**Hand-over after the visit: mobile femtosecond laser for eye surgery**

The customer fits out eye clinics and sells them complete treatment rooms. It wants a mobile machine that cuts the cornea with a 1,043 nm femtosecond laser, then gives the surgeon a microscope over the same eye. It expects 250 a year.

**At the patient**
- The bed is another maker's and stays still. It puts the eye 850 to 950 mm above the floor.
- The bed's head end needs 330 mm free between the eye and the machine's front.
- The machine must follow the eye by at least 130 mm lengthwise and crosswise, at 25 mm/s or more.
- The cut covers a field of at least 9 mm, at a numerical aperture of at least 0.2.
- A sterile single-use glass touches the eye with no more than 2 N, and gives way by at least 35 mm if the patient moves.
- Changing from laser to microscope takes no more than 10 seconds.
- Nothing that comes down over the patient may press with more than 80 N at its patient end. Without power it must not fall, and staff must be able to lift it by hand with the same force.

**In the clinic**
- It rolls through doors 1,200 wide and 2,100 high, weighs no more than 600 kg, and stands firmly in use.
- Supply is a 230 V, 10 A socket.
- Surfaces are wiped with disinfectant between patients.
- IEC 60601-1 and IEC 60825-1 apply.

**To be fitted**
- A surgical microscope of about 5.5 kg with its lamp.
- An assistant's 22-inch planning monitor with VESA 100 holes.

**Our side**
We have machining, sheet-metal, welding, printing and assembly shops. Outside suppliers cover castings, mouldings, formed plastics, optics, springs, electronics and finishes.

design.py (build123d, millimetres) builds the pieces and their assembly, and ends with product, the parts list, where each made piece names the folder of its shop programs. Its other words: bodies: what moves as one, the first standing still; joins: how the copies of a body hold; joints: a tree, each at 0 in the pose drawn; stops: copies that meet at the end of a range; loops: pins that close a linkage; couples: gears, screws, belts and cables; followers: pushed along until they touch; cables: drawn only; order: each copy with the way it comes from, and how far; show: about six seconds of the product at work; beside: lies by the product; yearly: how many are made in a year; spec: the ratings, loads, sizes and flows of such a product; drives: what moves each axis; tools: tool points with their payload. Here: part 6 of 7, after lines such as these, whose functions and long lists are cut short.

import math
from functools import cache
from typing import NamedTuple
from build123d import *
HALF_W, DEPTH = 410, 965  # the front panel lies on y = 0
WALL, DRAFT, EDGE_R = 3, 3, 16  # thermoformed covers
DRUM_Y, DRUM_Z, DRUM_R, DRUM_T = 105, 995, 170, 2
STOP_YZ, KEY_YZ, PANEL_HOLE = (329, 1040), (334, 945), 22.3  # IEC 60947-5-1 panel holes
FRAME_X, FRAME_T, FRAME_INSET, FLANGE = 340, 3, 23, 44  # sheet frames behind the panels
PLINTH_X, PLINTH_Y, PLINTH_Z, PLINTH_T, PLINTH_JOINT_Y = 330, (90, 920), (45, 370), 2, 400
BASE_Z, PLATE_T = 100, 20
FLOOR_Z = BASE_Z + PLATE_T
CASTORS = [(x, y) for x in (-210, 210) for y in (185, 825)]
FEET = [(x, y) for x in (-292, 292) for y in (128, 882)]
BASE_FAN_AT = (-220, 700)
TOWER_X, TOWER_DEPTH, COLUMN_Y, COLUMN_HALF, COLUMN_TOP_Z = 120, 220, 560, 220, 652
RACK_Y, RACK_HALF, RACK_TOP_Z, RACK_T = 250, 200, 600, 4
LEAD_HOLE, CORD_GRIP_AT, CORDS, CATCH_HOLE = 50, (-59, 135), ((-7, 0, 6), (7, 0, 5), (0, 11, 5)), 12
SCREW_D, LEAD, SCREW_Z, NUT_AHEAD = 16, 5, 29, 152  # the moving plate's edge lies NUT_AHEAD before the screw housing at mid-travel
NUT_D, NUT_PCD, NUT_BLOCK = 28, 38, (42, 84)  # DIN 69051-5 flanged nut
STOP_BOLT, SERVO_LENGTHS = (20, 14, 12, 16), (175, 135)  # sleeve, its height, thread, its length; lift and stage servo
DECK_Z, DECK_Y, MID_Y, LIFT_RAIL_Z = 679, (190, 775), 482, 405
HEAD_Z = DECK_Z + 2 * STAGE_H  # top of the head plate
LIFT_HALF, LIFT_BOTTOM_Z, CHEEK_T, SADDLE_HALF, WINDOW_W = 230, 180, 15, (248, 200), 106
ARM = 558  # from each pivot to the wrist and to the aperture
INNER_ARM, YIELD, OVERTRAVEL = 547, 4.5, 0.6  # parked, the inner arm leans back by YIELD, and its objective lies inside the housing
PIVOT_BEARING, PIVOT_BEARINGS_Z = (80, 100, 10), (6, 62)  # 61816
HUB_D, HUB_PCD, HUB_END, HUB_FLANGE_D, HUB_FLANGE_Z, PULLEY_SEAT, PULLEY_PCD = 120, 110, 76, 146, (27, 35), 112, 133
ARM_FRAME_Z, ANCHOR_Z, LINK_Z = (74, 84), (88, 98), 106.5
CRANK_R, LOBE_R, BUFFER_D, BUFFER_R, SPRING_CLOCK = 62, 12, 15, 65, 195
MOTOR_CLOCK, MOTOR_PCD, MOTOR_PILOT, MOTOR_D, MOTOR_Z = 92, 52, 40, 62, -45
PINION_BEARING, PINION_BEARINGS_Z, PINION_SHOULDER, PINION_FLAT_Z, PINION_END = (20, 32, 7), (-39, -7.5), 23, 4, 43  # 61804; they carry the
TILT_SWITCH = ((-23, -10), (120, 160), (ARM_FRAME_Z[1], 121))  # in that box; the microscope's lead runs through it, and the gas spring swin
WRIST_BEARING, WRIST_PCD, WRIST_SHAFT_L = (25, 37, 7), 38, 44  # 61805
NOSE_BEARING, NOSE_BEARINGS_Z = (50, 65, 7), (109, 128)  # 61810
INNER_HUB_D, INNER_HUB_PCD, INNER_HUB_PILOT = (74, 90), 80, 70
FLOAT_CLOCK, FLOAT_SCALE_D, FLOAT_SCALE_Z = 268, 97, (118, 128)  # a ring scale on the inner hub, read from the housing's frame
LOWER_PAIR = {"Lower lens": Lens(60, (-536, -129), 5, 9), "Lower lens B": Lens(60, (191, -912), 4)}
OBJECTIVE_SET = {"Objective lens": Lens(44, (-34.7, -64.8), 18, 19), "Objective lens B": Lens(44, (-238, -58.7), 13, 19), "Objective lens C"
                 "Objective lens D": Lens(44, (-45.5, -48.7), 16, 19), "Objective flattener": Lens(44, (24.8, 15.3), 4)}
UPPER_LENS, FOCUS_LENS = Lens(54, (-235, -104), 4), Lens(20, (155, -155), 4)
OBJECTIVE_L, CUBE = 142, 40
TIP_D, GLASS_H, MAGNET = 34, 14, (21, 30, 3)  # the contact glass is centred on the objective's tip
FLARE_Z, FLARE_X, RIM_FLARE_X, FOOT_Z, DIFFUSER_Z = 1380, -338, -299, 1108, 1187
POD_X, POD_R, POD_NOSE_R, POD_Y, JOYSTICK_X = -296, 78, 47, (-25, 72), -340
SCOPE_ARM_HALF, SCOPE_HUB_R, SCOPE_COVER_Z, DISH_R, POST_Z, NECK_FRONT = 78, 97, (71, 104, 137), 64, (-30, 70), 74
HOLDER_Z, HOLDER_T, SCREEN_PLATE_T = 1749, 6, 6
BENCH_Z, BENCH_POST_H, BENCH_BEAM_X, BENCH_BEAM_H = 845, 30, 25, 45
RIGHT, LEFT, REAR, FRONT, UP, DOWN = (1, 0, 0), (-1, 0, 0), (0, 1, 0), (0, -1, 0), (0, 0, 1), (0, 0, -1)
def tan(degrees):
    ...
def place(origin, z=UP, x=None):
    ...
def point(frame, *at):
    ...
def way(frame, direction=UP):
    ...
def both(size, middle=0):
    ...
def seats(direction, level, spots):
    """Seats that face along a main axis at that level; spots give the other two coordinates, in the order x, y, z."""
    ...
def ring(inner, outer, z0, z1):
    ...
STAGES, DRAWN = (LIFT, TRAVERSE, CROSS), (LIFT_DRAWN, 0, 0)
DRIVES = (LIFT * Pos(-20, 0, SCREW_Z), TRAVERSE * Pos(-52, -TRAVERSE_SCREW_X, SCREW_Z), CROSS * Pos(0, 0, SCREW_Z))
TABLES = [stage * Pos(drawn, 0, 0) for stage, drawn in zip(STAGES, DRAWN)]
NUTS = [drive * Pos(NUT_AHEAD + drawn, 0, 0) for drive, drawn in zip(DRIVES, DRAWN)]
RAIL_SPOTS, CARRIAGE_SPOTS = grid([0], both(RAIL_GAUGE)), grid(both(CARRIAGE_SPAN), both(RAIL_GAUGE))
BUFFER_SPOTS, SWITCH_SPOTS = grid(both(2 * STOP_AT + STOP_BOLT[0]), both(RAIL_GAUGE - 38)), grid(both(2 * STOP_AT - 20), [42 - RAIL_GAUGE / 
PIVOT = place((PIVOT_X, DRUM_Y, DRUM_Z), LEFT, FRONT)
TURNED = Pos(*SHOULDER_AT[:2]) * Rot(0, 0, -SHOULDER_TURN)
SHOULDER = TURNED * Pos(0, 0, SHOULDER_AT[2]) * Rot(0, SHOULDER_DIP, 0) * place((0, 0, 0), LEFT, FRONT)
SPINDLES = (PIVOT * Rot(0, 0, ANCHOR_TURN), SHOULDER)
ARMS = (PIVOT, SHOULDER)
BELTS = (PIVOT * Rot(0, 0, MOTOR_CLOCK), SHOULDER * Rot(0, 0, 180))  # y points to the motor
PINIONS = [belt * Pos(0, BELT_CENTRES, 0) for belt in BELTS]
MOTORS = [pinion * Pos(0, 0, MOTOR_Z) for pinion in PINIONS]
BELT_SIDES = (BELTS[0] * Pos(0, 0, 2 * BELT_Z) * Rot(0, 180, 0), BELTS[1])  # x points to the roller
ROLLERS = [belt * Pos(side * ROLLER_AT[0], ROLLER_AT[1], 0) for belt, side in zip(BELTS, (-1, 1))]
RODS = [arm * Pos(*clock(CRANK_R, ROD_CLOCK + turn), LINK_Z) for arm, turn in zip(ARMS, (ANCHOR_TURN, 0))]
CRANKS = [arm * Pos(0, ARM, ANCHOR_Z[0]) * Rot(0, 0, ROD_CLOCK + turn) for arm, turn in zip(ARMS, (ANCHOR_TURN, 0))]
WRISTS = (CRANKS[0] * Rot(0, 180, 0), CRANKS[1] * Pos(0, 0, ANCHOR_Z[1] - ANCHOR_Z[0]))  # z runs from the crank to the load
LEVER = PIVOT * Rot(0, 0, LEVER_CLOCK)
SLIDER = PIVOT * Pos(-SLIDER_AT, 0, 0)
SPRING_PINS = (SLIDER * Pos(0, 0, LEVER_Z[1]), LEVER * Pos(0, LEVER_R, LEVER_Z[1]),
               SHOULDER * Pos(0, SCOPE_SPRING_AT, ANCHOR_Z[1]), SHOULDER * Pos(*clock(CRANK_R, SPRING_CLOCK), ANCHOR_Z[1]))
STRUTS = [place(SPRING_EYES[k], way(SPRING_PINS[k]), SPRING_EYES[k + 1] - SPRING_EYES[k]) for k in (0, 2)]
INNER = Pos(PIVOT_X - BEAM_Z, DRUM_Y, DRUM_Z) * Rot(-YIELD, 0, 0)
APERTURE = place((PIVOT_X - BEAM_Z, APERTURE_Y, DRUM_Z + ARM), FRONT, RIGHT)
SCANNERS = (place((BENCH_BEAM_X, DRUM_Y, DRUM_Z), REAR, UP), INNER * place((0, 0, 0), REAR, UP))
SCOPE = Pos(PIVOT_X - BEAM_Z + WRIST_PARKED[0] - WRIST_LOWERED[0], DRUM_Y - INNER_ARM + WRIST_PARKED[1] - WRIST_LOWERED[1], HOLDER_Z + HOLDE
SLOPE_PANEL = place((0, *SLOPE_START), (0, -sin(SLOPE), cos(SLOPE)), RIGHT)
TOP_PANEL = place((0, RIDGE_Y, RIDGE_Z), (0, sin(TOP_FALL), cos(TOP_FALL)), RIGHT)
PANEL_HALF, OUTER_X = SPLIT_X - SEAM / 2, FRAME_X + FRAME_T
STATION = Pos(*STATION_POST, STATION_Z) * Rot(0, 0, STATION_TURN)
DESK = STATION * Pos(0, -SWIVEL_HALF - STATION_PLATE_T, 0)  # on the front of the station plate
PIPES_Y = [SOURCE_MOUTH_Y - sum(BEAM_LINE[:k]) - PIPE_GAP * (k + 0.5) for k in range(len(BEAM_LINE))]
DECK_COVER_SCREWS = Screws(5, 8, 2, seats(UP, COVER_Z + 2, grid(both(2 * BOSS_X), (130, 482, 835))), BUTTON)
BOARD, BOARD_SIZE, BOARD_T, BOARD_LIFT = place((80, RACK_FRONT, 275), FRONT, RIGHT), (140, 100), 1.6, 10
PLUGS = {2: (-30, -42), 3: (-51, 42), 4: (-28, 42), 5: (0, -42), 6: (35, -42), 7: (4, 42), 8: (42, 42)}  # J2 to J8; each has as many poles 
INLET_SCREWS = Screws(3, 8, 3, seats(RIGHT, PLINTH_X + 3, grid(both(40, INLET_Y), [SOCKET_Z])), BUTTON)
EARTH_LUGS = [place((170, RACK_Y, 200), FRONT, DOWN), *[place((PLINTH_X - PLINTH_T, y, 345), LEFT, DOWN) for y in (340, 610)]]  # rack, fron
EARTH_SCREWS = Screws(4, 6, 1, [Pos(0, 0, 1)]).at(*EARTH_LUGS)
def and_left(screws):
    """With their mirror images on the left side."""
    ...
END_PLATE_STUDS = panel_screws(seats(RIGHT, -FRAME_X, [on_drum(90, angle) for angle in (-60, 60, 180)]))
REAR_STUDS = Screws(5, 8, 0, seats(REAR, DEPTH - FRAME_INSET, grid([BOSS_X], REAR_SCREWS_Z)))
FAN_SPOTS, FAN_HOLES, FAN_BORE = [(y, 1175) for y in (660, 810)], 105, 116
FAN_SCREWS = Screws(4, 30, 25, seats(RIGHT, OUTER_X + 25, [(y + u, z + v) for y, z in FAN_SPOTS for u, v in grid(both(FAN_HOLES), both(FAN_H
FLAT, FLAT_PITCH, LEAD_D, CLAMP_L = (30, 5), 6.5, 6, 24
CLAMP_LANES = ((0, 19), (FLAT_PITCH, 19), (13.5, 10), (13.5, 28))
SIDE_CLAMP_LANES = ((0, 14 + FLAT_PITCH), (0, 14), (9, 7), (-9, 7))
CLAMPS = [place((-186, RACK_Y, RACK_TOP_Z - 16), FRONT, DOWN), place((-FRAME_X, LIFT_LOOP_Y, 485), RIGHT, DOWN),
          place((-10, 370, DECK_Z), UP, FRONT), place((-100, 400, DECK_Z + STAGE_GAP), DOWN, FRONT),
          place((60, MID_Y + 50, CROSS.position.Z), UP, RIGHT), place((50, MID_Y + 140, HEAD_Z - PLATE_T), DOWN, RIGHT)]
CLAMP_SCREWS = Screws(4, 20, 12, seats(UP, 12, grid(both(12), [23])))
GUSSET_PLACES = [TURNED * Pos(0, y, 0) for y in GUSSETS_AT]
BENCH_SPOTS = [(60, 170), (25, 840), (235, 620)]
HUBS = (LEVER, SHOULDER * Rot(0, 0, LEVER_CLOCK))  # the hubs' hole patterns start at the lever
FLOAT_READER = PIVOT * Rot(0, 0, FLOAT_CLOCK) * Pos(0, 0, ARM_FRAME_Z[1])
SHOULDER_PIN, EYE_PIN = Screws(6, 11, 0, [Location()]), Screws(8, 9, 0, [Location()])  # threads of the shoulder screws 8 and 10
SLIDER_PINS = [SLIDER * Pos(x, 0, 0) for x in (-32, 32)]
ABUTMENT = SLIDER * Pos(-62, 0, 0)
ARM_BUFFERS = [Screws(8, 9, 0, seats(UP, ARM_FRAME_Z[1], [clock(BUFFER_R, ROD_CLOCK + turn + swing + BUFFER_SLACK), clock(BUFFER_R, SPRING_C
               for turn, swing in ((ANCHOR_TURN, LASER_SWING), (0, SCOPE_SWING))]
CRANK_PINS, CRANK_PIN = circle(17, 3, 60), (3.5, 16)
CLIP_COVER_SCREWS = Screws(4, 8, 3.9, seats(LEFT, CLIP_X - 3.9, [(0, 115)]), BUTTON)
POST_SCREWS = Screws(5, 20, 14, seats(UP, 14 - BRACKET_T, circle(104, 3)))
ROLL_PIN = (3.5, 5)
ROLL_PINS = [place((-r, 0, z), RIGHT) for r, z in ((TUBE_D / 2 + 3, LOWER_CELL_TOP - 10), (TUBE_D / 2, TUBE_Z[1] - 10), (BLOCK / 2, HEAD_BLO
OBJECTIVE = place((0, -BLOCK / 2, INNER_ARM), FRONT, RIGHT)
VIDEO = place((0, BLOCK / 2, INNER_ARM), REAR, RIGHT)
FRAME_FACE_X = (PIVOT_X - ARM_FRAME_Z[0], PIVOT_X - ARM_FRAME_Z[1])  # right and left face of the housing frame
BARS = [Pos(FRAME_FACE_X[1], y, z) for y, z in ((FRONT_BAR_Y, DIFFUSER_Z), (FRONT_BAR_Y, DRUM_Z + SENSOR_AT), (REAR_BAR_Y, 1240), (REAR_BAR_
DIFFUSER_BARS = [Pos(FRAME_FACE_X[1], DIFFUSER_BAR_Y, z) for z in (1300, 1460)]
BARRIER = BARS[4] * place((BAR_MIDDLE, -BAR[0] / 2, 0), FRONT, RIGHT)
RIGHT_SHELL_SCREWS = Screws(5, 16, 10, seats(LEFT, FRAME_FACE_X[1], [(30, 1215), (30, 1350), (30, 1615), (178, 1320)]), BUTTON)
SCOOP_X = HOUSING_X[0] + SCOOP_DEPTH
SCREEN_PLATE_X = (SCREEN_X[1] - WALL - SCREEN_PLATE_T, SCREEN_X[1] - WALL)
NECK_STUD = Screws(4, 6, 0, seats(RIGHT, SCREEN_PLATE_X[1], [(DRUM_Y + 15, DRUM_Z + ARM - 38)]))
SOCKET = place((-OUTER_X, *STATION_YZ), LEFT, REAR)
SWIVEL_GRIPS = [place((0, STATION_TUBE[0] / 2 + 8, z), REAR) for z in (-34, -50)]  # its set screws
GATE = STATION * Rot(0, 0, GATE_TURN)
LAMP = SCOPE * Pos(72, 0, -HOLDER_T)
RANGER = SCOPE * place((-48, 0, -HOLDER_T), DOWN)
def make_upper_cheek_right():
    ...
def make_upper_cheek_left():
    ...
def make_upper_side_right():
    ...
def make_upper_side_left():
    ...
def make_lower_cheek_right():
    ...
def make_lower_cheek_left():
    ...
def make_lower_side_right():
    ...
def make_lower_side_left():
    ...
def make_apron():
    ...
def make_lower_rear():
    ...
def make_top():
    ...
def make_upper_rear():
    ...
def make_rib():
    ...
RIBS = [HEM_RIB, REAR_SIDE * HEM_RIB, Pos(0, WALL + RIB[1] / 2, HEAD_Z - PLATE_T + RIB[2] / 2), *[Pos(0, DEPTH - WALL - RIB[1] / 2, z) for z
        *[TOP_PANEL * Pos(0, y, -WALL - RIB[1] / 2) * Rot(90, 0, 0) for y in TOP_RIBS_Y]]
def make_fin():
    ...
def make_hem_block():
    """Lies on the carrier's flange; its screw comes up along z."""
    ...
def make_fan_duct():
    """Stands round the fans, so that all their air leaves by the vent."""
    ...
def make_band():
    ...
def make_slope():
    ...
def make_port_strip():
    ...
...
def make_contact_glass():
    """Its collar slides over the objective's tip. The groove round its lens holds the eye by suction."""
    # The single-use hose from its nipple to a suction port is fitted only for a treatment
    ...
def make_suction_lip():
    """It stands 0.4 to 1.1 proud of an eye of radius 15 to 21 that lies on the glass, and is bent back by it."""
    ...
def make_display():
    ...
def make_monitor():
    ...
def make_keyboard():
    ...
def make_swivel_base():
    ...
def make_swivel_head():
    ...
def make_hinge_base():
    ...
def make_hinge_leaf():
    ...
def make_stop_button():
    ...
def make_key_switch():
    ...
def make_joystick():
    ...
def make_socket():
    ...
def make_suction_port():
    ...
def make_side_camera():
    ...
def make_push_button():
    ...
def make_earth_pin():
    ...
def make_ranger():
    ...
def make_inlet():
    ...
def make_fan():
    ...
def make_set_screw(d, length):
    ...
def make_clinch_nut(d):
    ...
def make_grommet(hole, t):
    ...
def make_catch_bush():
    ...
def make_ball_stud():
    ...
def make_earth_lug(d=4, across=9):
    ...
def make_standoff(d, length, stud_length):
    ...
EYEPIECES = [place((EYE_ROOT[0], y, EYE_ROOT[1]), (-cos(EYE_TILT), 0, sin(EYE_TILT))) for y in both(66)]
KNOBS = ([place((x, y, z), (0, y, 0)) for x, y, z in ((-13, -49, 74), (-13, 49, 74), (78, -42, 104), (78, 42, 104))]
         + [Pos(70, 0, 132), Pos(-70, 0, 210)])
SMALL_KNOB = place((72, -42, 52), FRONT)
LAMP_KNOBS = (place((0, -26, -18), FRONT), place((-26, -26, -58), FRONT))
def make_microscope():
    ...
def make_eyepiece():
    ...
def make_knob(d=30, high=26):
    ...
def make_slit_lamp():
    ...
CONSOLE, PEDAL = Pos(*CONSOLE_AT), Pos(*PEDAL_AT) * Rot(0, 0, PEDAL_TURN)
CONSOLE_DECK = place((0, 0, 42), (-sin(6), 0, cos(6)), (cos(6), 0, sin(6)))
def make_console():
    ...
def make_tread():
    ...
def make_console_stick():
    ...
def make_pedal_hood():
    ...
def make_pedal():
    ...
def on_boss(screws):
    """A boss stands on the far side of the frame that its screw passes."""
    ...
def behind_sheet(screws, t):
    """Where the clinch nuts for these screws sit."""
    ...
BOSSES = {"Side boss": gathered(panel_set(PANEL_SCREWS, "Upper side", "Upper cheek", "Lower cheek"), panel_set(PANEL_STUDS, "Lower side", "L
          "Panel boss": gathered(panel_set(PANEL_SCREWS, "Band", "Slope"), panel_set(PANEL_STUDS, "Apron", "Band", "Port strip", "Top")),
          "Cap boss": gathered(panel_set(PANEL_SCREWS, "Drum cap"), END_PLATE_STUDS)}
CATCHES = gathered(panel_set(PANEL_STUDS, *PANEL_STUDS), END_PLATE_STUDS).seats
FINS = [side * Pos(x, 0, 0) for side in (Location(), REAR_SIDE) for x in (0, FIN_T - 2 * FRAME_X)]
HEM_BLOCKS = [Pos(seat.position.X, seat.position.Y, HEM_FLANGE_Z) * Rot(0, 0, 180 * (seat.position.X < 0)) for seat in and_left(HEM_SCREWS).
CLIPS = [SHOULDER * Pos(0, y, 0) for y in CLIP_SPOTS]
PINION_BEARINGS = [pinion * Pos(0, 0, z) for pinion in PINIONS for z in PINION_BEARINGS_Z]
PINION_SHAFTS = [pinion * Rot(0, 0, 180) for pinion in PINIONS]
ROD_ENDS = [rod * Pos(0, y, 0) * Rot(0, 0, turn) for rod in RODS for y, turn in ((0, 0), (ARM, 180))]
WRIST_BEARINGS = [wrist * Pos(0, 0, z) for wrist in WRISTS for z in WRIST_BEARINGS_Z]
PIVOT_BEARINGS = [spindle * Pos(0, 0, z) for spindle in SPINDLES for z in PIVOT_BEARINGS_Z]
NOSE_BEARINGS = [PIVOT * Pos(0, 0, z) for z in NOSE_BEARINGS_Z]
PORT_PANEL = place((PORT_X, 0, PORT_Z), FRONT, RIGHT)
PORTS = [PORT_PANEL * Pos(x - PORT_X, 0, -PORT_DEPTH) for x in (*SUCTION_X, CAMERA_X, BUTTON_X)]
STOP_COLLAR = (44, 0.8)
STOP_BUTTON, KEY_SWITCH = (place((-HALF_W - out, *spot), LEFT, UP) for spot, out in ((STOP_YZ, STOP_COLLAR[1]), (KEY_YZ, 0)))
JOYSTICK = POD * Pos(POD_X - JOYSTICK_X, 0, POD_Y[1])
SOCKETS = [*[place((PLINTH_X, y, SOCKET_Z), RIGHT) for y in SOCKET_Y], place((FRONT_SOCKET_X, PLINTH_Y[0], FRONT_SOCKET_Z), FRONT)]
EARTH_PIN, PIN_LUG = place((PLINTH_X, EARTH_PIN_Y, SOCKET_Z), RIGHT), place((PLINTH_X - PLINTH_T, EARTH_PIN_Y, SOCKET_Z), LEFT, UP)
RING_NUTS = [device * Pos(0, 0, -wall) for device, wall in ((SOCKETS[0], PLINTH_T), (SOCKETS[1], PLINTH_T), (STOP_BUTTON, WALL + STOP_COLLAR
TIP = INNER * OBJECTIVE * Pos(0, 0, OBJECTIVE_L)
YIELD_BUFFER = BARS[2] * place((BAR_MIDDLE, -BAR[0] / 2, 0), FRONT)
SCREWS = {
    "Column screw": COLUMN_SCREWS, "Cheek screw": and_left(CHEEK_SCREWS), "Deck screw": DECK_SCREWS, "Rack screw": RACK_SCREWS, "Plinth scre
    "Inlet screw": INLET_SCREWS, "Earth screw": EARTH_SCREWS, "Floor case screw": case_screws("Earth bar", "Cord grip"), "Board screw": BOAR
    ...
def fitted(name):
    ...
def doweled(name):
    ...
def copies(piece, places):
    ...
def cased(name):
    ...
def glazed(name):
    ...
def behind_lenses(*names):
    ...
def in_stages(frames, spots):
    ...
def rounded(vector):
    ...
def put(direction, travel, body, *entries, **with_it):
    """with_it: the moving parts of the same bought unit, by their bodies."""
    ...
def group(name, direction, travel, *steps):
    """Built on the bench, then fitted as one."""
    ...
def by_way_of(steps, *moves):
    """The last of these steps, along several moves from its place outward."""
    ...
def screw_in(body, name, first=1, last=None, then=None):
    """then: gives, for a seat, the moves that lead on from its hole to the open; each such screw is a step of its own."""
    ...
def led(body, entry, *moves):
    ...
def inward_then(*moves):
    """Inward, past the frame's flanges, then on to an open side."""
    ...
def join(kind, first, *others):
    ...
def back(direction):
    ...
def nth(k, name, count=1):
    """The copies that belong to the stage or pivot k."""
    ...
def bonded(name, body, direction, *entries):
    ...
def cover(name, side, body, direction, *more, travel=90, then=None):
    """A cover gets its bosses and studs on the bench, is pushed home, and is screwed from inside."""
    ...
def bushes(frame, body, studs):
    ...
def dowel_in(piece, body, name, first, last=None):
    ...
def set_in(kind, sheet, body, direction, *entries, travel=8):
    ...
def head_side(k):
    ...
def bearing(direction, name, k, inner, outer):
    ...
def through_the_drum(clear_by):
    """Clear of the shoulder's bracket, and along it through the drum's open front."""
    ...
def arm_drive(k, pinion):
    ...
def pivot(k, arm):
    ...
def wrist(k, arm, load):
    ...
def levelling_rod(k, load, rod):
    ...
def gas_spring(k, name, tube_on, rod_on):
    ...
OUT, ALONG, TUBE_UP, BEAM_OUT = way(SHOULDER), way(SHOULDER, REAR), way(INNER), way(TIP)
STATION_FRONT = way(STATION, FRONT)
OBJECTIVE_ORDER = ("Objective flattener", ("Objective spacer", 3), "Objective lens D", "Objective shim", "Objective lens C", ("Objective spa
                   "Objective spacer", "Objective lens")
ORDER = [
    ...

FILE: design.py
    *screw_in("head", "Long anchor screw"), *levelling_rod(0, "screen", "screen rod"),
    *group("inner hub", LEFT, 160, put(UP, 0, "inner arm", "Inner hub"), bearing(RIGHT, "Nose", 1, "head", "inner arm"), put(LEFT, 30, "head", "Nose sleeve"), bearing(LEFT, "Nose", 2, "head", "inner arm"),
           put(LEFT, 30, "inner arm", "Float scale"), join("glue", "Inner hub", ("Nose outer ring", 1, 2), "Float scale")),
    *put(LEFT, 120, "head", "Nose cap"), *screw_in("head", "Nose cap screw"), *put(LEFT, 120, "laser arm", "Float reader"), *screw_in("laser arm", "Reader screw", 5, 6),
    *group("inner arm", LEFT, 200, put(UP, 0, "inner arm", "Root block"), dowel_in("Root block", "inner arm", "Arm pin", 3),
           put(way(SCANNERS[1]), 70, "inner arm", ("Scanner", 2), second_mirror=("Scan mirror", 2)), screw_in("inner arm", "Scanner screw", 3, 4),
           put(back(TUBE_UP), 30, "inner arm", "Counterweight"), screw_in("inner arm", "Weight screw"),
           put(TUBE_UP, 30, "inner arm", "Lower cell"), screw_in("inner arm", "Cell screw"), *[put(TUBE_UP, 55, "inner arm", name) for name in ("Lower lens", "Lower spacer", "Lower lens B")],
           put(TUBE_UP, 40, "inner arm", "Beam tube"), join("glue", "Lower cell", *LOWER_PAIR, "Beam tube"), put(TUBE_UP, 200, "inner arm", "Trim collar"), join("clamp", "Trim collar", "Beam tube"),
           group("upper cell", TUBE_UP, 70, put(UP, 0, "inner arm", "Upper cell"), bonded("Upper cell", "inner arm", back(TUBE_UP), "Upper lens")),
           put(TUBE_UP, 30, "inner arm", "Head block"), join("glue", "Upper cell", "Beam tube", "Head block"),
           *[set_in("press", piece, "inner arm", LEFT, nth(k, "Roll pin")) for k, piece in enumerate(("Lower cell", "Beam tube", "Head block"))],
           put(back(BEAM_OUT), 60, "inner arm", "Splitter cube"), join("glue", "Head block", "Splitter cube"), put(back(BEAM_OUT), 20, "inner arm", "Video camera"), screw_in("inner arm", "Camera screw"),
           group("objective", BEAM_OUT, 30, put(UP, 0, "inner arm", "Objective"),
                 *[put(back(BEAM_OUT), 130, "inner arm", entry) for entry in OBJECTIVE_ORDER],
                 put(BEAM_OUT, 10, "inner arm", "Holding magnet"), join("glue", "Objective", *OBJECTIVE_SET, "Holding magnet")),
           screw_in("inner arm", "Objective screw")),
    *screw_in("inner arm", "Root screw"), *led("laser arm", "Float barrier", (0, 0, 40), (0, 100, 0)), *screw_in("laser arm", "Barrier screw"),

    *by_way_of(group("first scanner", UP, 0, put(UP, 0, "head", "Scanner mount"), put(REAR, 70, "head", "Scanner", first_mirror="Scan mirror"), screw_in("head", "Scanner screw", 1, 2)),
               (10, 0, 0), (0, 0, 250)), *screw_in("head", "Mount screw"),
    *dowel_in(("Gusset", 1), "head", "Bracket dowel", 1), *dowel_in(("Gusset", 2), "head", "Bracket pin", 1),
    *put(OUT, 45, "head", "Shoulder bracket"), *screw_in("head", "Bracket screw", then=through_the_drum(15)), *arm_drive(1, "scope pinion"),
    *put(ALONG, 200, "head", "Drum top"), *screw_in("head", "Drum screw", 5, 8),
    *group("shoulder cover", ALONG, 240, put(UP, 0, "head", "Shoulder cover"), put(OUT, 100, "head", ("Shoulder boss", 1, 3)), put(OUT, 20, "head", "Shoulder apron"),
           join("glue", "Shoulder cover", ("Shoulder boss", 1, 3), "Shoulder apron")), *put(OUT, 140, "head", ("Shoulder cover screw", 1, 3)), *pivot(1, "scope arm"),
    *put(RIGHT, 340, "head", "Drum front"), *screw_in("head", "Drum screw", 1, 4), *put(RIGHT, 180, "head", "Drum right"), *screw_in("head", "Drum screw", 9, 10),
    *set_in("snap", "Shoulder cover", "head", back(OUT), "Shoulder plug", travel=30),
    *group("scope arm", OUT, 40, put(UP, 0, "scope arm", "Scope frame"), put(OUT, 20, "scope arm", "Scope channel"), join("weld", "Scope frame", "Scope channel"),
           led("scope arm", "Tilt switch", Vector(OUT) * 3, Vector(ALONG) * -120, Vector(OUT) * 80), join("glue", "Scope frame", "Tilt switch"),
           put(back(OUT), 50, "scope arm", "Scope cover right", "Hub cover"), join("glue", "Scope frame", "Scope cover right", "Hub cover"),
           put(OUT, 70, "scope arm", ("Arm buffer", 3, 4), "Spring block"),
           *[group(f"clip {k}", OUT, 50, put(UP, 0, "scope arm", ("Cover clip", k)), set_in("press", ("Cover clip", k), "scope arm", way(SHOULDER, RIGHT), ("Small clinch nut", 8 + k))) for k in (1, 2)],
           screw_in("scope arm", "Spring block screw"), screw_in("scope arm", "Clip screw")),
    *put(OUT, 150, "scope arm", ("Arm frame screw", 7, 12)), *put(OUT, 40, "head", ("Anchor", 2)), *screw_in("head", "Short anchor screw"), *gas_spring(1, "Scope", "scope arm", "head"),
    *group("wrist", OUT, 70, put(UP, 0, "scope arm", "Wrist block"), wrist(1, "scope arm", "microscope")), *screw_in("scope arm", "Wrist block screw"), *levelling_rod(1, "microscope", "scope rod"),
    *put(OUT, 50, "scope arm", "Scope cover left"), *screw_in("scope arm", "Wrist cover screw"), *screw_in("scope arm", "Clip cover screw"),
    *put(OUT, 40, "microscope", "Holder"), *screw_in("microscope", "Holder screw"),
    *put(UP, 120, "microscope", "Microscope", ("Eyepiece", 1, 2), ("Knob", 1, 6), "Small knob"), *screw_in("microscope", "Microscope screw"),
    *put(DOWN, 20, "microscope", "Slit lamp", ("Lamp knob", 1, 2)), *put(DOWN, 20, "microscope", "Ranger"),

    *put(LEFT, 260, "laser arm", "Drum collar"), *screw_in("laser arm", "Drum screw", 11, 12),
    *group("left shell", LEFT, 200, put(UP, 0, "laser arm", "Housing left"), bonded("Housing left", "laser arm", RIGHT, "Pod plate"), set_in("snap", "Pod plate", "laser arm", RIGHT, ("Small grommet", 2)),
           group("pod", LEFT, 30, put(UP, 0, "laser arm", "Pod"), set_in("press", "Pod", "laser arm", RIGHT, ("Insert", 1, 4), travel=12),
                 bonded("Pod", "laser arm", FRONT, "Docking camera"), bonded("Pod", "laser arm", FRONT, "Pod window"), put(REAR, 40, "laser arm", "Joystick"),
                 led("laser arm", ("Ring nut", 5), (0, -14.5, 0), (80, 0, 0))), screw_in("laser arm", "Pod screw")), *screw_in("laser arm", "Pod plate screw"),
    *put(FRONT, 40, "laser arm", "Housing foot"), *join("glue", "Housing foot", ("Tie bar", 1)),
    *group("diffuser", FRONT, 200, put(UP, 0, "laser arm", "Diffuser"), bonded("Diffuser", "laser arm", FRONT, "Aperture ring"),
           bonded("Diffuser", "laser arm", REAR, ("Panel boss", len(BOSSES["Panel boss"].seats) + 1, len(BOSSES["Panel boss"].seats) + 4))), *screw_in("laser arm", "Diffuser screw"),
    *put(REAR, 60, "laser arm", "Housing back"), *screw_in("laser arm", "Back cover screw"),
    *put(BEAM_OUT, 30, "inner arm", "Contact glass", "Contact glass ring", "Suction lip"), *join("magnet", "Holding magnet", "Contact glass ring"),
    *group("screen", RIGHT, 50, put(UP, 0, "screen", "Screen plate"), set_in("snap", "Screen plate", "screen", RIGHT, "Small grommet"), put(LEFT, 20, "screen", "Display")), *screw_in("screen", "Screen plate screw"), *put(RIGHT, 20, "screen", "Neck standoff"),
    *put(RIGHT, 50, "screen", "Screen back"), *screw_in("screen", "Neck screw"), *screw_in("screen", "Display screw"),

    *group("right side", RIGHT, 120, head_side(0), set_in("press", "Side frame right", "head", LEFT, ("Small clinch nut", 1, 8)), put(RIGHT, 30, "head", ("Fan", 1, 2)), screw_in("head", "Fan screw", 1, 8),
           cover("Drum cap right", 1, "head", RIGHT), cover("Upper side right", 1, "head", RIGHT, bonded("Upper side right", "head", LEFT, "Fan duct")), cover("Upper cheek right", 1, "head", RIGHT)),
    *group("left side", LEFT, 120, head_side(1), bushes("Side frame left", "head", END_PLATE_STUDS.seats), set_in("snap", "Side frame left", "head", RIGHT, "Frame grommet"),
           put(RIGHT, 20, "head", "End rib"), screw_in("head", "End rib screw"), put(RIGHT, 60, "head", "Drum left"), join("glue", "End rib", "Drum left"),
           cover("Drum cap left", -1, "head", LEFT, bonded("Drum cap left", "head", LEFT, "Bezel")), cover("End plate", -1, "head", LEFT), cover("Upper side left", -1, "head", LEFT),
           cover("Upper cheek left", -1, "head", LEFT, put(LEFT, 10, "head", "Stop collar"), put(LEFT, 60, "head", "Stop button", "Key switch"), put(RIGHT, 60, "head", ("Ring nut", 3, 4)))),
    *screw_in("head", "Side frame screw", then=inward_then((0, DEPTH, 0))), *put(LEFT, 30, "lift", "Station socket"), *screw_in("lift", "Socket screw"),
    *cover("Port strip", 0, "head", FRONT, bonded("Port strip", "head", REAR, "Port panel", ("Rib", 3)),
           put(FRONT, 40, "head", ("Suction port", 1, 2), "Side camera", "Push button"), put(REAR, 30, "head", ("Port nut", 1, 4))),
    *cover("Slope", 0, "head", (0, 0.6, 0.8), travel=300, then=inward_then((0, DEPTH, 0))),
    *put(REAR, 40, "lift", ("Rear standoff", 1, 2), ("Rear standoff", 6, 7)), *put(REAR, 40, "head", ("Rear standoff", 3, 5), ("Rear standoff", 8, 10)),
    *cover("Top", 0, "head", way(TOP_PANEL), bonded("Top", "head", way(TOP_PANEL, DOWN), ("Rib", 7, 10)), travel=150),
    *group("upper rear", REAR, 40, put(UP, 0, "head", "Upper rear"), bonded("Upper rear", "head", FRONT, ("Rib", 4, 6)), put(FRONT, 20, "head", "Filter"), screw_in("head", "Filter screw")),
    *screw_in("head", "Rear screw", 3, 5), *screw_in("head", "Rear screw", 8, 10),
    *cover("Lower cheek right", 1, "lift", RIGHT, then=inward_then((0, -200, 0))), *cover("Lower cheek left", -1, "lift", LEFT, then=inward_then((0, -200, 0))),
    *cover("Band", 0, "lift", FRONT, then=inward_then((0, 0, -110), (0, -200, 0))), *cover("Apron", 0, "lift", FRONT, bonded("Apron", "lift", REAR, ("Fin", 1, 2), ("Rib", 1))),
    *group("lower rear", REAR, 90, put(UP, 0, "lift", "Lower rear"), bonded("Lower rear", "lift", FRONT, ("Fin", 3, 4), ("Rib", 2))),
    *screw_in("lift", "Rear screw", 1, 2), *screw_in("lift", "Rear screw", 6, 7), *screw_in("lift", "Fin screw"),
    *cover("Lower side right", 1, "lift", RIGHT, bonded("Lower side right", "lift", LEFT, ("Hem block", 1, 3))),
    *cover("Lower side left", -1, "lift", LEFT, bonded("Lower side left", "lift", RIGHT, ("Hem block", 4, 6)), travel=120), *screw_in("lift", "Hem screw"),

    *put(LEFT, 110, "lift", "Station tube"), *screw_in("lift", "Tube screw"),
    *group("station", UP, 80, put(UP, 0, "station", "Swivel head", lift="Swivel base"), put(STATION_FRONT, 20, "station", "Station plate"), put(STATION_FRONT, 60, "station", "Hinge base", shelf="Hinge leaf"),
           screw_in("station", "Swivel screw"), put(STATION_FRONT, 40, "station", "Monitor"), screw_in("station", "Monitor screw"),
           put(DOWN, 50, "lift", "Swivel gate"), screw_in("lift", "Gate screw"), put(way(STATION, LEFT), 20, "shelf", "Shelf cam"), screw_in("shelf", "Cam screw"),
           group("shelf", STATION_FRONT, 40, put(UP, 0, "shelf", "Shelf"), put(back(STATION_FRONT), 30, "shelf", "Keyboard"), screw_in("shelf", "Shelf screw", 3, 4)), screw_in("shelf", "Shelf screw", 1, 2)),
    *put(back(STATION_FRONT), 12, "lift", ("Swivel set screw", 1, 2)),
    *put(FRONT, 200, "base", "Console", ("Tread", 1, 2), "Console stick", ("Console knob", 1, 2)), *put(FRONT, 200, "base", "Pedal hood", "Pedal"),
]


if __name__ == "__main__":
    assembly = Compound(children=[
        Location() * make_base_plate(),  # Base plate-1
        Location() * make_column(),  # Column-1
        Location() * make_lift_plate(),  # Lift plate-1
        Location() * make_deck(),  # Deck-1
        Location() * make_saddle(),  # Saddle-1
        Location() * make_head_plate(),  # Head plate-1
        Location() * make_plinth_front(),  # Plinth front-1
        Location() * make_plinth_rear(),  # Plinth rear-1
        Location() * make_rack(),  # Rack-1
        Location() * make_carrier_right(),  # Carrier right-1
        Location() * make_carrier_left(),  # Carrier left-1
        Location() * make_deck_cover(),  # Deck cover-1
        Location() * make_side_frame_right(),  # Side frame right-1
        Location() * make_side_frame_left(),  # Side frame left-1
        *copies(make_tower(), [Pos(x, 0, 0) for x in both(2 * TOWER_X)]),  # Tower
        *copies(make_lift_cheek(), [Location(), Pos(-2 * LIFT_HALF - CHEEK_T, 0, 0)]),  # Lift cheek
        *copies(make_castor(), [place((*spot, BASE_Z), DOWN, (0, 1 if spot[1] < MID_Y else -1, 0)) for spot in CASTORS]),  # Castor
        *copies(make_foot(), seats(DOWN, BASE_Z, FEET)),  # Foot
        *cased("Isolating transformer"),  # Isolating transformer
        *cased("Backup battery"),  # Backup battery
        *cased("Planning computer"),  # Planning computer
        *cased("Earth bar"),  # Earth bar
        *cased("Cord grip"),  # Cord grip
        *cased("Motor drive"),  # Motor drive
        *cased("Contactor"),  # Contactor
        *cased("Base terminals"),  # Base terminals
        *cased("Head terminals"),  # Head terminals
        *cased("Power supply"),  # Power supply
        *cased("Laser source"),  # Laser source
        *cased("Attenuator"),  # Attenuator
        *cased("Shutter"),  # Shutter
        *cased("Energy monitor"),  # Energy monitor
        *cased("Beam expander"),  # Beam expander
        *cased("Steering mirrors"),  # Steering mirrors
        *copies(make_beam_pipe(), [place((BENCH_BEAM_X, y, BENCH_Z + BENCH_BEAM_H), REAR) for y in PIPES_Y]),  # Beam pipe
        *cased("Scan controller"),  # Scan controller
        *cased("Laser driver"),  # Laser driver
        *cased("Vacuum pump"),  # Vacuum pump
        *cased("Vent valve"),  # Vent valve
        *cased("Liquid trap"),  # Liquid trap
        FOCUS * make_lens(FOCUS_LENS),  # Focus lens-1
        BOARD * Pos(0, 0, BOARD_LIFT) * make_safety_board(),  # Safety board-1
        *copies(make_standoff(3, BOARD_LIFT, 6), BOARD_STUDS.seats),  # Board standoff
        Location() * make_inlet(),  # Inlet-1
        *copies(make_socket(), SOCKETS),  # Socket
        *copies(ring(22, 30, -6, 0), RING_NUTS),  # Ring nut
        *copies(make_rail(), in_stages(STAGES, RAIL_SPOTS)),  # Rail
        *copies(make_carriage(), in_stages(TABLES, CARRIAGE_SPOTS)),  # Carriage
        *copies(make_buffer(*STOP_BOLT), in_stages(STAGES, BUFFER_SPOTS)),  # Stage buffer
        *copies(make_limit_switch(), in_stages(STAGES, SWITCH_SPOTS)),  # Limit switch
        *copies(make_screw_housing(), DRIVES),  # Screw housing
        *copies(make_support_unit(), DRIVES),  # Support unit
        *copies(make_nut_block(), NUTS),  # Nut block
        *copies(make_ball_nut(), NUTS),  # Ball nut
        *copies(make_ball_screw(), [drive * ALONG_X for drive in DRIVES]),  # Ball screw
        *copies(make_coupling(), [drive * ALONG_X for drive in DRIVES]),  # Coupling
        NUTS[0] * ALONG_X * ring(SCREW_D + 0.1, NUT_D, -NUT_BLOCK[0] - 22, -NUT_BLOCK[0] - 10),  # Safety nut-1
        *copies(ring(12, 22, -26, -17.05), [drive * ALONG_X for drive in DRIVES]),  # Lock nut
        DRIVES[0] * make_servo(SERVO_LENGTHS[0]),  # Lift servo-1
        DRIVES[0] * ALONG_X * make_servo_shaft(),  # Lift servo shaft-1
        *copies(make_servo(SERVO_LENGTHS[1]), DRIVES[1:]),  # Stage servo
        *copies(make_servo_shaft(), [drive * ALONG_X for drive in DRIVES[1:]]),  # Stage servo shaft
        Location() * make_upper_cheek_right(),  # Upper cheek right-1
        Location() * make_upper_cheek_left(),  # Upper cheek left-1
        Location() * make_upper_side_right(),  # Upper side right-1
        Location() * make_upper_side_left(),  # Upper side left-1
        Location() * make_lower_cheek_right(),  # Lower cheek right-1
        Location() * make_lower_cheek_left(),  # Lower cheek left-1
        Location() * make_lower_side_right(),  # Lower side right-1
        Location() * make_lower_side_left(),  # Lower side left-1
        Location() * make_apron(),  # Apron-1
        Location() * make_lower_rear(),  # Lower rear-1
        Location() * make_top(),  # Top-1
        Location() * make_upper_rear(),  # Upper rear-1
        Location() * make_band(),  # Band-1
        Location() * make_port_strip(),  # Port strip-1
        Location() * make_drum_front(),  # Drum front-1
        Location() * make_drum_top(),  # Drum top-1
        Location() * make_drum_right(),  # Drum right-1
        Location() * make_drum_collar(),  # Drum collar-1
        Location() * make_drum_left(),  # Drum left-1
        Location() * make_end_rib(),  # End rib-1
        SLOPE_PANEL * make_slope(),  # Slope-1
        PORT_PANEL * make_port_panel(),  # Port panel-1
        DRUM * make_drum_cap_right(),  # Drum cap right-1
        DRUM_LEFT * make_drum_cap_left(),  # Drum cap left-1
        DRUM_LEFT * make_bezel(),  # Bezel-1
        DRUM_LEFT * make_end_plate(),  # End plate-1
        *copies(make_side_boss(), on_boss(BOSSES["Side boss"])),  # Side boss
        *copies(make_panel_boss(), on_boss(BOSSES["Panel boss"]) + on_boss(SCREWS["Diffuser screw"])),  # Panel boss
        *copies(make_cap_boss(), on_boss(BOSSES["Cap boss"])),  # Cap boss
        *copies(make_rib(), RIBS),  # Rib
        *copies(make_fin(), FINS),  # Fin
        *copies(make_hem_block(), HEM_BLOCKS),  # Hem block
        *copies(make_clamp(), [CLAMPS[0], *CLAMPS[2:]]),  # Clamp
        CLAMPS[1] * make_side_clamp(),  # Side clamp-1
        Location() * make_fan_duct(),  # Fan duct-1
        Location() * make_filter(),  # Filter-1
        *copies(make_ball_stud(), CATCHES),  # Ball stud
        *copies(make_catch_bush(), CATCHES),  # Catch bush
        *copies(make_earth_lug(), EARTH_LUGS),  # Earth lug
        *copies(make_clinch_nut(5), behind_sheet(and_left(REAR_STUDS), FRAME_T) + behind_sheet(DECK_COVER_SCREWS, FRAME_T)),  # Clinch nut
        *copies(make_clinch_nut(4), behind_sheet(FAN_SCREWS, FRAME_T) + behind_sheet(CLIP_COVER_SCREWS.at(*CLIPS), 2) + behind_sheet(EARTH_SCREWS.only(1, 3), PLINTH_T) + behind_sheet(CLAMP_SCREWS.at(CLAMPS[1]), FRAME_T)),  # Small clinch nut
        *copies(make_clinch_nut(3), behind_sheet(INLET_SCREWS, PLINTH_T)),  # Inlet clinch nut
        *copies(make_grommet(LEAD_HOLE, RACK_T), RACK_HOLES),  # Rack grommet
        SWITCH_HOLE * make_grommet(LEAD_HOLE, FRAME_T),  # Frame grommet-1
        place((*HEAD_HOLE, HEAD_Z), DOWN) * make_grommet(LEAD_HOLE, PLATE_T),  # Head grommet-1
        *copies(make_grommet(SMALL_LEAD_HOLE, SCREEN_PLATE_T), [place((SCREEN_PLATE_X[0], DRUM_Y, SCREEN_LEAD_Z), RIGHT), place((SCOOP_X, POD_LEAD_Y, WRIST_Z), RIGHT)]),  # Small grommet
        *copies(make_standoff(5, FRAME_INSET - WALL, 8), and_left(REAR_STUDS).seats),  # Rear standoff
        *copies(make_fan(), [place((OUTER_X, *spot), RIGHT, REAR) for spot in FAN_SPOTS] + [Pos(*BASE_FAN_AT, FLOOR_Z)]),  # Fan
        STOP_BUTTON * make_stop_button(),  # Stop button-1
        STOP_BUTTON * ring(PANEL_HOLE, STOP_COLLAR[0], -STOP_COLLAR[1], 0),  # Stop collar-1
        KEY_SWITCH * make_key_switch(),  # Key switch-1
        *copies(make_suction_port(), PORTS[:2]),  # Suction port
        PORTS[2] * make_side_camera(),  # Side camera-1
        PORTS[3] * make_push_button(),  # Push button-1
        EARTH_PIN * make_earth_pin(),  # Earth pin-1
        *copies(ring(12, 17, -4, 0), [port * Pos(0, 0, -WALL) for port in PORTS] + [EARTH_PIN * Pos(0, 0, -PLINTH_T - 1)]),  # Port nut
        PIN_LUG * make_earth_lug(12, 20),  # Pin lug-1
        Location() * make_bulkhead(),  # Bulkhead-1
        Location() * make_former(),  # Former-1
        Location() * make_bench(),  # Bench-1
        Location() * make_scanner_mount(),  # Scanner mount-1
        *copies(make_bench_post(), seats(UP, HEAD_Z, BENCH_SPOTS)),  # Bench post
        *copies(make_gusset(), GUSSET_PLACES),  # Gusset
        SHOULDER * make_shoulder_bracket(),  # Shoulder bracket-1
        *copies(make_scanner(), SCANNERS),  # Scanner
        *copies(make_scan_mirror(), SCANNERS),  # Scan mirror

        *copies(make_set_screw(4, 12), [pinion * place((21, 0, SET_SCREW_Z), RIGHT) for pinion in PINIONS]),  # Set screw
        *copies(make_set_screw(6, 8), [STATION * grip for grip in SWIVEL_GRIPS]),  # Swivel set screw
        *copies(make_spindle(), SPINDLES),  # Spindle
        *copies(make_bearing_spacer(), SPINDLES),  # Bearing spacer
        *copies(make_bearing_cap(), SPINDLES),  # Bearing cap
        *copies(make_anchor(), SPINDLES),  # Anchor
        *copies(make_bearing_ring(PIVOT_BEARING, False), PIVOT_BEARINGS),  # Pivot inner ring
        *copies(make_bearing_ring(PIVOT_BEARING, True), PIVOT_BEARINGS),  # Pivot outer ring
        *copies(make_hub(), HUBS),  # Hub
        *copies(make_big_pulley(), HUBS),  # Big pulley
        *copies(ring(HUB_FLANGE_D + 0.06, HUB_FLANGE_D + 10, HUB_FLANGE_Z[0] + 0.5, HUB_FLANGE_Z[1] - 0.5), HUBS),  # Scale ring
        *copies(make_arm_motor(), MOTORS),  # Arm motor
        *copies(make_arm_motor_shaft(), [shaft * Pos(0, 0, MOTOR_Z) for shaft in PINION_SHAFTS]),  # Arm motor shaft
        *copies(make_pinion_housing(), PINIONS),  # Pinion housing
        *copies(make_pinion_shaft(), PINION_SHAFTS),  # Pinion shaft
        *copies(make_bearing_ring(PINION_BEARING, False), PINION_BEARINGS),  # Pinion inner ring
        *copies(make_bearing_ring(PINION_BEARING, True), PINION_BEARINGS),  # Pinion outer ring
        *copies(make_clutch_pulley(), PINIONS),  # Clutch pulley
        *copies(make_belt(), BELT_SIDES),  # Belt
        *copies(make_reader(), BELTS),  # Reader
        PIVOT * ring(INNER_HUB_D[1] + 0.06, FLOAT_SCALE_D, *FLOAT_SCALE_Z),  # Float scale-1
        FLOAT_READER * make_float_reader(),  # Float reader-1
        BARRIER * make_float_barrier(),  # Float barrier-1
        LEVER * make_lever(),  # Lever-1
        LEVER * make_lock(),  # Lock-1
        SLIDER * make_slider(),  # Slider-1
        ABUTMENT * make_abutment(),  # Abutment-1
        SLIDER * make_microswitch(),  # Microswitch-1
        ABUTMENT * Pos(-4, 0, 20) * ALONG_X * make_watch_spring(),  # Watch spring-1
        *copies(make_shoulder_screw(8, 30, SHOULDER_PIN.length), SLIDER_PINS),  # Slider pin
        *copies(make_shoulder_screw(10, 16, EYE_PIN.length), SPRING_PINS),  # Eye pin
        *copies(make_eye_spacer(), SPRING_PINS),  # Eye spacer
        STRUTS[0] * make_gas_tube(0),  # Laser spring tube-1
        STRUTS[0] * make_gas_rod(0),  # Laser spring rod-1
        STRUTS[1] * make_gas_tube(1),  # Scope spring tube-1
        STRUTS[1] * make_gas_rod(1),  # Scope spring rod-1
        *copies(make_buffer(BUFFER_D, 12, 8, 9), [arm * seat for arm, buffers in zip(ARMS, ARM_BUFFERS) for seat in buffers.seats]),  # Arm buffer
        *copies(make_rod(), [rod * place((0, ARM / 2, 0), REAR) for rod in RODS]),  # Rod
        *copies(make_rod_end(), ROD_ENDS),  # Rod end
        *copies(make_rod_end_ball(), ROD_ENDS),  # Rod end ball
        *copies(make_rod_nut(), [end * place((0, ROD_END_L, 0), FRONT, RIGHT) for end in ROD_ENDS]),  # Rod nut
        *copies(make_rod_spacer(), [end * Pos(0, 0, ANCHOR_Z[1] - LINK_Z) for end in ROD_ENDS]),  # Rod spacer
        *copies(ring(2, CRANK_PIN[0], 7 - CRANK_PIN[1], 7), in_stages(WRISTS, CRANK_PINS)),  # Crank pin
        *copies(make_wrist_sleeve(), WRISTS),  # Wrist sleeve
        PIVOT * make_nose_sleeve(),  # Nose sleeve-1
        *copies(make_roller(), ROLLERS),  # Roller
        YIELD_BUFFER * make_buffer(BUFFER_D, 20, 4, 8),  # Yield buffer-1
        INNER * make_trim_collar(),  # Trim collar-1
        *copies(make_crank(), CRANKS),  # Crank
        *copies(make_wrist_shaft(), WRISTS),  # Wrist shaft
        *copies(make_wrist_shim(), WRISTS),  # Wrist shim
        *copies(make_bearing_ring(WRIST_BEARING, False), WRIST_BEARINGS),  # Wrist inner ring
        *copies(make_bearing_ring(WRIST_BEARING, True), WRIST_BEARINGS),  # Wrist outer ring
        Location() * make_housing_frame(),  # Housing frame-1
        Location() * make_housing_left(),  # Housing left-1
        Location() * make_housing_right(),  # Housing right-1
        Location() * make_diffuser(),  # Diffuser-1
        Location() * make_housing_back(),  # Housing back-1
        Location() * make_housing_foot(),  # Housing foot-1
        Location() * make_screen_plate(),  # Screen plate-1
        Location() * make_screen_back(),  # Screen back-1
        Location() * make_display(),  # Display-1
        SCREEN_HOUSING * make_screen_housing(),  # Screen housing-1
        *copies(make_tie_bar(), BARS),  # Tie bar
        APERTURE * make_aperture_ring(),  # Aperture ring-1
        *copies(make_diffuser_bar(), DIFFUSER_BARS),  # Diffuser bar
        Location() * make_pod_plate(),  # Pod plate-1
        *copies(make_shell_boss(), on_boss(RIGHT_SHELL_SCREWS)),  # Shell boss
        Location() * cuboid((FRAME_FACE_X[1] - 3, FRAME_FACE_X[1]), (36, 48), (DIFFUSER_Z + 20, FLARE_Z)),  # Light strip-1
        DOCK * make_actuator(),  # Actuator-1
        DOCK * make_actuator_rod(),  # Actuator rod-1
        DOCK * Pos(0, 0, DOCK_ROD_END) * make_force_sensor(),  # Force sensor-1
        POD * DOCKING_CAMERA * turned((0, 0), (9, 0), (9, 20), (0, 20)),  # Docking camera-1
        POD * make_pod(),  # Pod-1
        *copies(ring(4, INSERT[0], -INSERT[1], 0), POD_INSERTS),  # Insert
        *copies(make_wrist_spacer(), WRISTS),  # Wrist spacer
        *copies(ring(5, 7.94, -10, WRIST_SHAFT_L + 7), WRISTS),  # Wrist liner
        POD * Pos(0, 0, POD_Y[0]) * make_pod_window(),  # Pod window-1
        JOYSTICK * make_joystick(),  # Joystick-1
        NECK_STUD.seats[0] * make_standoff(4, 25, 6),  # Neck standoff-1
        SPINDLES[0] * make_relay_mount(),  # Relay mount-1
        SPINDLES[0] * make_nose_cap(),  # Nose cap-1
        PIVOT * make_inner_hub(),  # Inner hub-1
        *glazed("Relay lens"),  # Relay lens
        *glazed("Relay lens B"),  # Relay lens B
        *glazed("Relay lens C"),  # Relay lens C
        *glazed("Relay flattener"),  # Relay flattener
        *copies(make_relay_spacer(), behind_lenses("Relay lens", "Relay lens B")),  # Relay spacer
        *copies(make_relay_shim(), behind_lenses("Relay lens C")),  # Relay shim
        *copies(make_bearing_ring(NOSE_BEARING, False), NOSE_BEARINGS),  # Nose inner ring
        *copies(make_bearing_ring(NOSE_BEARING, True), NOSE_BEARINGS),  # Nose outer ring
        INNER * make_root_block(),  # Root block-1
        INNER * make_counterweight(),  # Counterweight-1
        INNER * make_beam_tube(),  # Beam tube-1
        INNER * make_head_block(),  # Head block-1
        INNER * make_lower_cell(),  # Lower cell-1
        INNER * make_upper_cell(),  # Upper cell-1
        *copies(ring(2, ROLL_PIN[0], 0, ROLL_PIN[1]), [INNER * where for where in ROLL_PINS]),  # Roll pin
        *glazed("Lower lens"),  # Lower lens
        *glazed("Lower lens B"),  # Lower lens B
        *glazed("Upper lens"),  # Upper lens
        *glazed("Objective lens"),  # Objective lens
        *glazed("Objective lens B"),  # Objective lens B
        *glazed("Objective lens C"),  # Objective lens C
        *glazed("Objective lens D"),  # Objective lens D
        *glazed("Objective flattener"),  # Objective flattener
        *copies(make_lower_spacer(), behind_lenses("Lower lens")),  # Lower spacer
        *copies(make_objective_spacer(), behind_lenses("Objective lens", "Objective lens B", "Objective lens D")),  # Objective spacer
        *copies(make_objective_shim(), behind_lenses("Objective lens C")),  # Objective shim
        INNER * cuboid(both(CUBE), both(CUBE), both(CUBE, INNER_ARM)),  # Splitter cube-1
        INNER * VIDEO * make_video_camera(),  # Video camera-1
        INNER * OBJECTIVE * make_objective(),  # Objective-1
        TIP * ring(*MAGNET[:2], -MAGNET[2], 0),  # Holding magnet-1
        TIP * ring(*MAGNET[:2], 0, 1.5),  # Contact glass ring-1
        TIP * make_contact_glass(),  # Contact glass-1
        TIP * make_suction_lip(),  # Suction lip-1
        *copies(make_shoulder_boss(), on_boss(POST_SCREWS.at(SHOULDER))),  # Shoulder boss
        SHOULDER * make_shoulder_cover(),  # Shoulder cover-1
        SHOULDER * make_shoulder_apron(),  # Shoulder apron-1
        SHOULDER * make_scope_frame(),  # Scope frame-1
        SHOULDER * make_scope_cover_right(),  # Scope cover right-1
        SHOULDER * make_hub_cover(),  # Hub cover-1
        SHOULDER * make_scope_channel(),  # Scope channel-1
        SHOULDER * cuboid(*TILT_SWITCH),  # Tilt switch-1
        SHOULDER * make_scope_cover_left(),  # Scope cover left-1
        SHOULDER * make_spring_block(),  # Spring block-1
        SHOULDER * Pos(0, 0, POST_Z[0]) * make_shoulder_plug(),  # Shoulder plug-1
        SHOULDER * WRIST_BLOCK * make_wrist_block(),  # Wrist block-1
        *copies(make_cover_clip(), CLIPS),  # Cover clip
        TURNED * make_holder(),  # Holder-1
        SCOPE * make_microscope(),  # Microscope-1
        *copies(make_eyepiece(), [SCOPE * eyepiece for eyepiece in EYEPIECES]),  # Eyepiece
        *copies(make_knob(), [SCOPE * knob for knob in KNOBS]),  # Knob
        LAMP * make_slit_lamp(),  # Slit lamp-1
        SCOPE * SMALL_KNOB * make_knob(18, 16),  # Small knob-1
        RANGER * make_ranger(),  # Ranger-1
        *copies(make_knob(), [LAMP * knob for knob in LAMP_KNOBS]),  # Lamp knob
        SOCKET * make_station_socket(),  # Station socket-1
        Location() * make_station_tube(),  # Station tube-1
        Location() * make_station_block(),  # Station block-1
        STATION * make_swivel_base(),  # Swivel base-1
        STATION * make_swivel_head(),  # Swivel head-1
        DESK * make_station_plate(),  # Station plate-1
        DESK * make_monitor(),  # Monitor-1
        DESK * make_hinge_base(),  # Hinge base-1
        DESK * make_hinge_leaf(),  # Hinge leaf-1
        DESK * make_shelf(),  # Shelf-1
        DESK * make_shelf_cam(),  # Shelf cam-1
        GATE * make_swivel_gate(),  # Swivel gate-1
        DESK * make_keyboard(),  # Keyboard-1
        CONSOLE * make_console(),  # Console-1
        *copies(make_tread(), [CONSOLE * CONSOLE_DECK * Pos(-88, y, 0) for y in both(116)]),  # Tread
        CONSOLE * CONSOLE_DECK * Pos(55, 0, 0) * make_console_stick(),  # Console stick-1
        *copies(make_knob(30, 22), [CONSOLE * CONSOLE_DECK * Pos(50, y, 0) for y in both(164)]),  # Console knob
        PEDAL * make_pedal_hood(),  # Pedal hood-1
        PEDAL * make_pedal(),  # Pedal-1
        *fitted("Column screw"),  # Column screw
        *fitted("Cheek screw"),  # Cheek screw
        *fitted("Deck screw"),  # Deck screw
        *fitted("Rack screw"),  # Rack screw
        *fitted("Plinth screw"),  # Plinth screw
        *fitted("Inlet screw"),  # Inlet screw
        *fitted("Earth screw"),  # Earth screw
        *fitted("Floor case screw"),  # Floor case screw
        *fitted("Board screw"),  # Board screw
        *fitted("Rail screw"),  # Rail screw
        *fitted("Carriage screw"),  # Carriage screw
        *fitted("Switch screw"),  # Switch screw
        *fitted("Housing screw"),  # Housing screw
        *fitted("Support screw"),  # Support screw
        *fitted("Servo screw"),  # Servo screw
        *fitted("Nut screw"),  # Nut screw
        *fitted("Nut block screw"),  # Nut block screw
        *fitted("Heavy case screw"),  # Heavy case screw
        *fitted("Rack case screw"),  # Rack case screw
        *fitted("Light case screw"),  # Light case screw
        *fitted("Carrier screw"),  # Carrier screw
        *fitted("Deck cover screw"),  # Deck cover screw
        *fitted("Side frame screw"),  # Side frame screw
        *fitted("Fan screw"),  # Fan screw
        *fitted("Panel screw"),  # Panel screw
        *fitted("Hem screw"),  # Hem screw
        *fitted("Fin screw"),  # Fin screw
        *fitted("Filter screw"),  # Filter screw
        *fitted("Clamp screw"),  # Clamp screw
        *fitted("Rear screw"),  # Rear screw
        *fitted("End rib screw"),  # End rib screw
        *fitted("Upright screw"),  # Upright screw
        *fitted("Bracket screw"),  # Bracket screw
        *fitted("Bench screw"),  # Bench screw
        *fitted("Mount screw"),  # Mount screw
        *fitted("Scanner screw"),  # Scanner screw
        *fitted("Drum screw"),  # Drum screw
        *fitted("Spindle screw"),  # Spindle screw
        *fitted("Long anchor screw"),  # Long anchor screw
        *fitted("Short anchor screw"),  # Short anchor screw
        *fitted("Long pulley screw"),  # Long pulley screw
        *fitted("Short pulley screw"),  # Short pulley screw
        *fitted("Arm frame screw"),  # Arm frame screw
        *fitted("Motor screw"),  # Motor screw
        *fitted("Reader screw"),  # Reader screw
        *fitted("Lock screw"),  # Lock screw
        *fitted("Roller screw"),  # Roller screw
        *fitted("Abutment screw"),  # Abutment screw
        *fitted("Microswitch screw"),  # Microswitch screw
        *fitted("Link screw"),  # Link screw
        *fitted("Crank screw"),  # Crank screw
        *fitted("Screen plate screw"),  # Screen plate screw
        *fitted("Holder screw"),  # Holder screw
        *fitted("Screen housing screw"),  # Screen housing screw
        *fitted("Wrist block screw"),  # Wrist block screw
        *fitted("Wrist cover screw"),  # Wrist cover screw
        *fitted("Spring block screw"),  # Spring block screw
        *fitted("Clip screw"),  # Clip screw
        *fitted("Clip cover screw"),  # Clip cover screw
        *fitted("Shoulder cover screw"),  # Shoulder cover screw
        *fitted("Microscope screw"),  # Microscope screw
        *fitted("Nose cap screw"),  # Nose cap screw
        *fitted("Root screw"),  # Root screw
        *fitted("Cell screw"),  # Cell screw
        *fitted("Weight screw"),  # Weight screw
        *fitted("Camera screw"),  # Camera screw
        *fitted("Objective screw"),  # Objective screw
        *fitted("Bar screw"),  # Bar screw
        *fitted("Back cover screw"),  # Back cover screw
        *fitted("Actuator screw"),  # Actuator screw
        *fitted("Barrier screw"),  # Barrier screw
        *fitted("Diffuser screw"),  # Diffuser screw
        *fitted("Pod plate screw"),  # Pod plate screw
        *fitted("Right shell screw"),  # Right shell screw
        *fitted("Pod screw"),  # Pod screw
        *fitted("Display screw"),  # Display screw
        *fitted("Neck screw"),  # Neck screw
        *fitted("Socket screw"),  # Socket screw
        *fitted("Tube screw"),  # Tube screw
        *fitted("Swivel screw"),  # Swivel screw
        *fitted("Monitor screw"),  # Monitor screw
        *fitted("Shelf screw"),  # Shelf screw
        *fitted("Gate screw"),  # Gate screw
        *fitted("Cam screw"),  # Cam screw
        *fitted("Station block screw"),  # Station block screw
        *doweled("Bulkhead dowel"),  # Bulkhead dowel
        *doweled("Gusset dowel"),  # Gusset dowel
        *doweled("Bracket dowel"),  # Bracket dowel
        *doweled("Bulkhead pin"),  # Bulkhead pin
        *doweled("Gusset pin"),  # Gusset pin
        *doweled("Bracket pin"),  # Bracket pin
        *doweled("Spindle pin"),  # Spindle pin
        *doweled("Anchor pin"),  # Anchor pin
        *doweled("Arm pin"),  # Arm pin
    ])


# ================================================================ cables
def cable(d, *runs, finish="black rubber"):
    """Each run is a body and the corners that the cable is tied to on it; a fourth number is a corner's radius. Between runs it hangs free."""
    through = []
    for body, *corners in runs:
        spots = [Vector(*corner[:3]) for corner in corners]
        ways = [(b - a).normalized() for a, b in zip(spots, spots[1:])]
        ties = [(spots[0], ways[0])]
        for corner, spot, before, after in zip(corners[1:], spots[1:], ways, ways[1:]):
            reach = (corner[3] if len(corner) > 3 else 3.3 * d) * tan(before.get_angle(after) / 2)
            ties += [(spot - before * reach, before), (spot + after * reach, after)]
        ties.append((spots[-1], ways[-1]))
        ties = ties[:1] + [tie for before, tie in zip(ties, ties[1:]) if (tie[0] - before[0]).length > 0.01]
        through += [[body, [round(v, 1) for v in spot], rounded(direction)] for spot, direction in ties]
    return {"d": d, "finish": finish, "through": through}


def within(frame, *corners):
    return [point(frame, *corner) for corner in corners]


def plug(k, lead_y):
    """The way into the safety board's plug J<k>."""
    x, y, z = point(BOARD, *PLUGS[k], BOARD_LIFT + BOARD_T + 9)
    return (x, lead_y, z), (x, y, z)


def clamped(k, lane, leaving):
    """The two mouths of a bore of the clamp k: toward its loop if the cable is leaving its body there, else away from it."""
    y, z = (SIDE_CLAMP_LANES if k == 1 else CLAMP_LANES)[lane]
    return within(CLAMPS[k], (-CLAMP_L / 2, y, z), (CLAMP_L / 2, y, z))[::1 if leaving else -1]
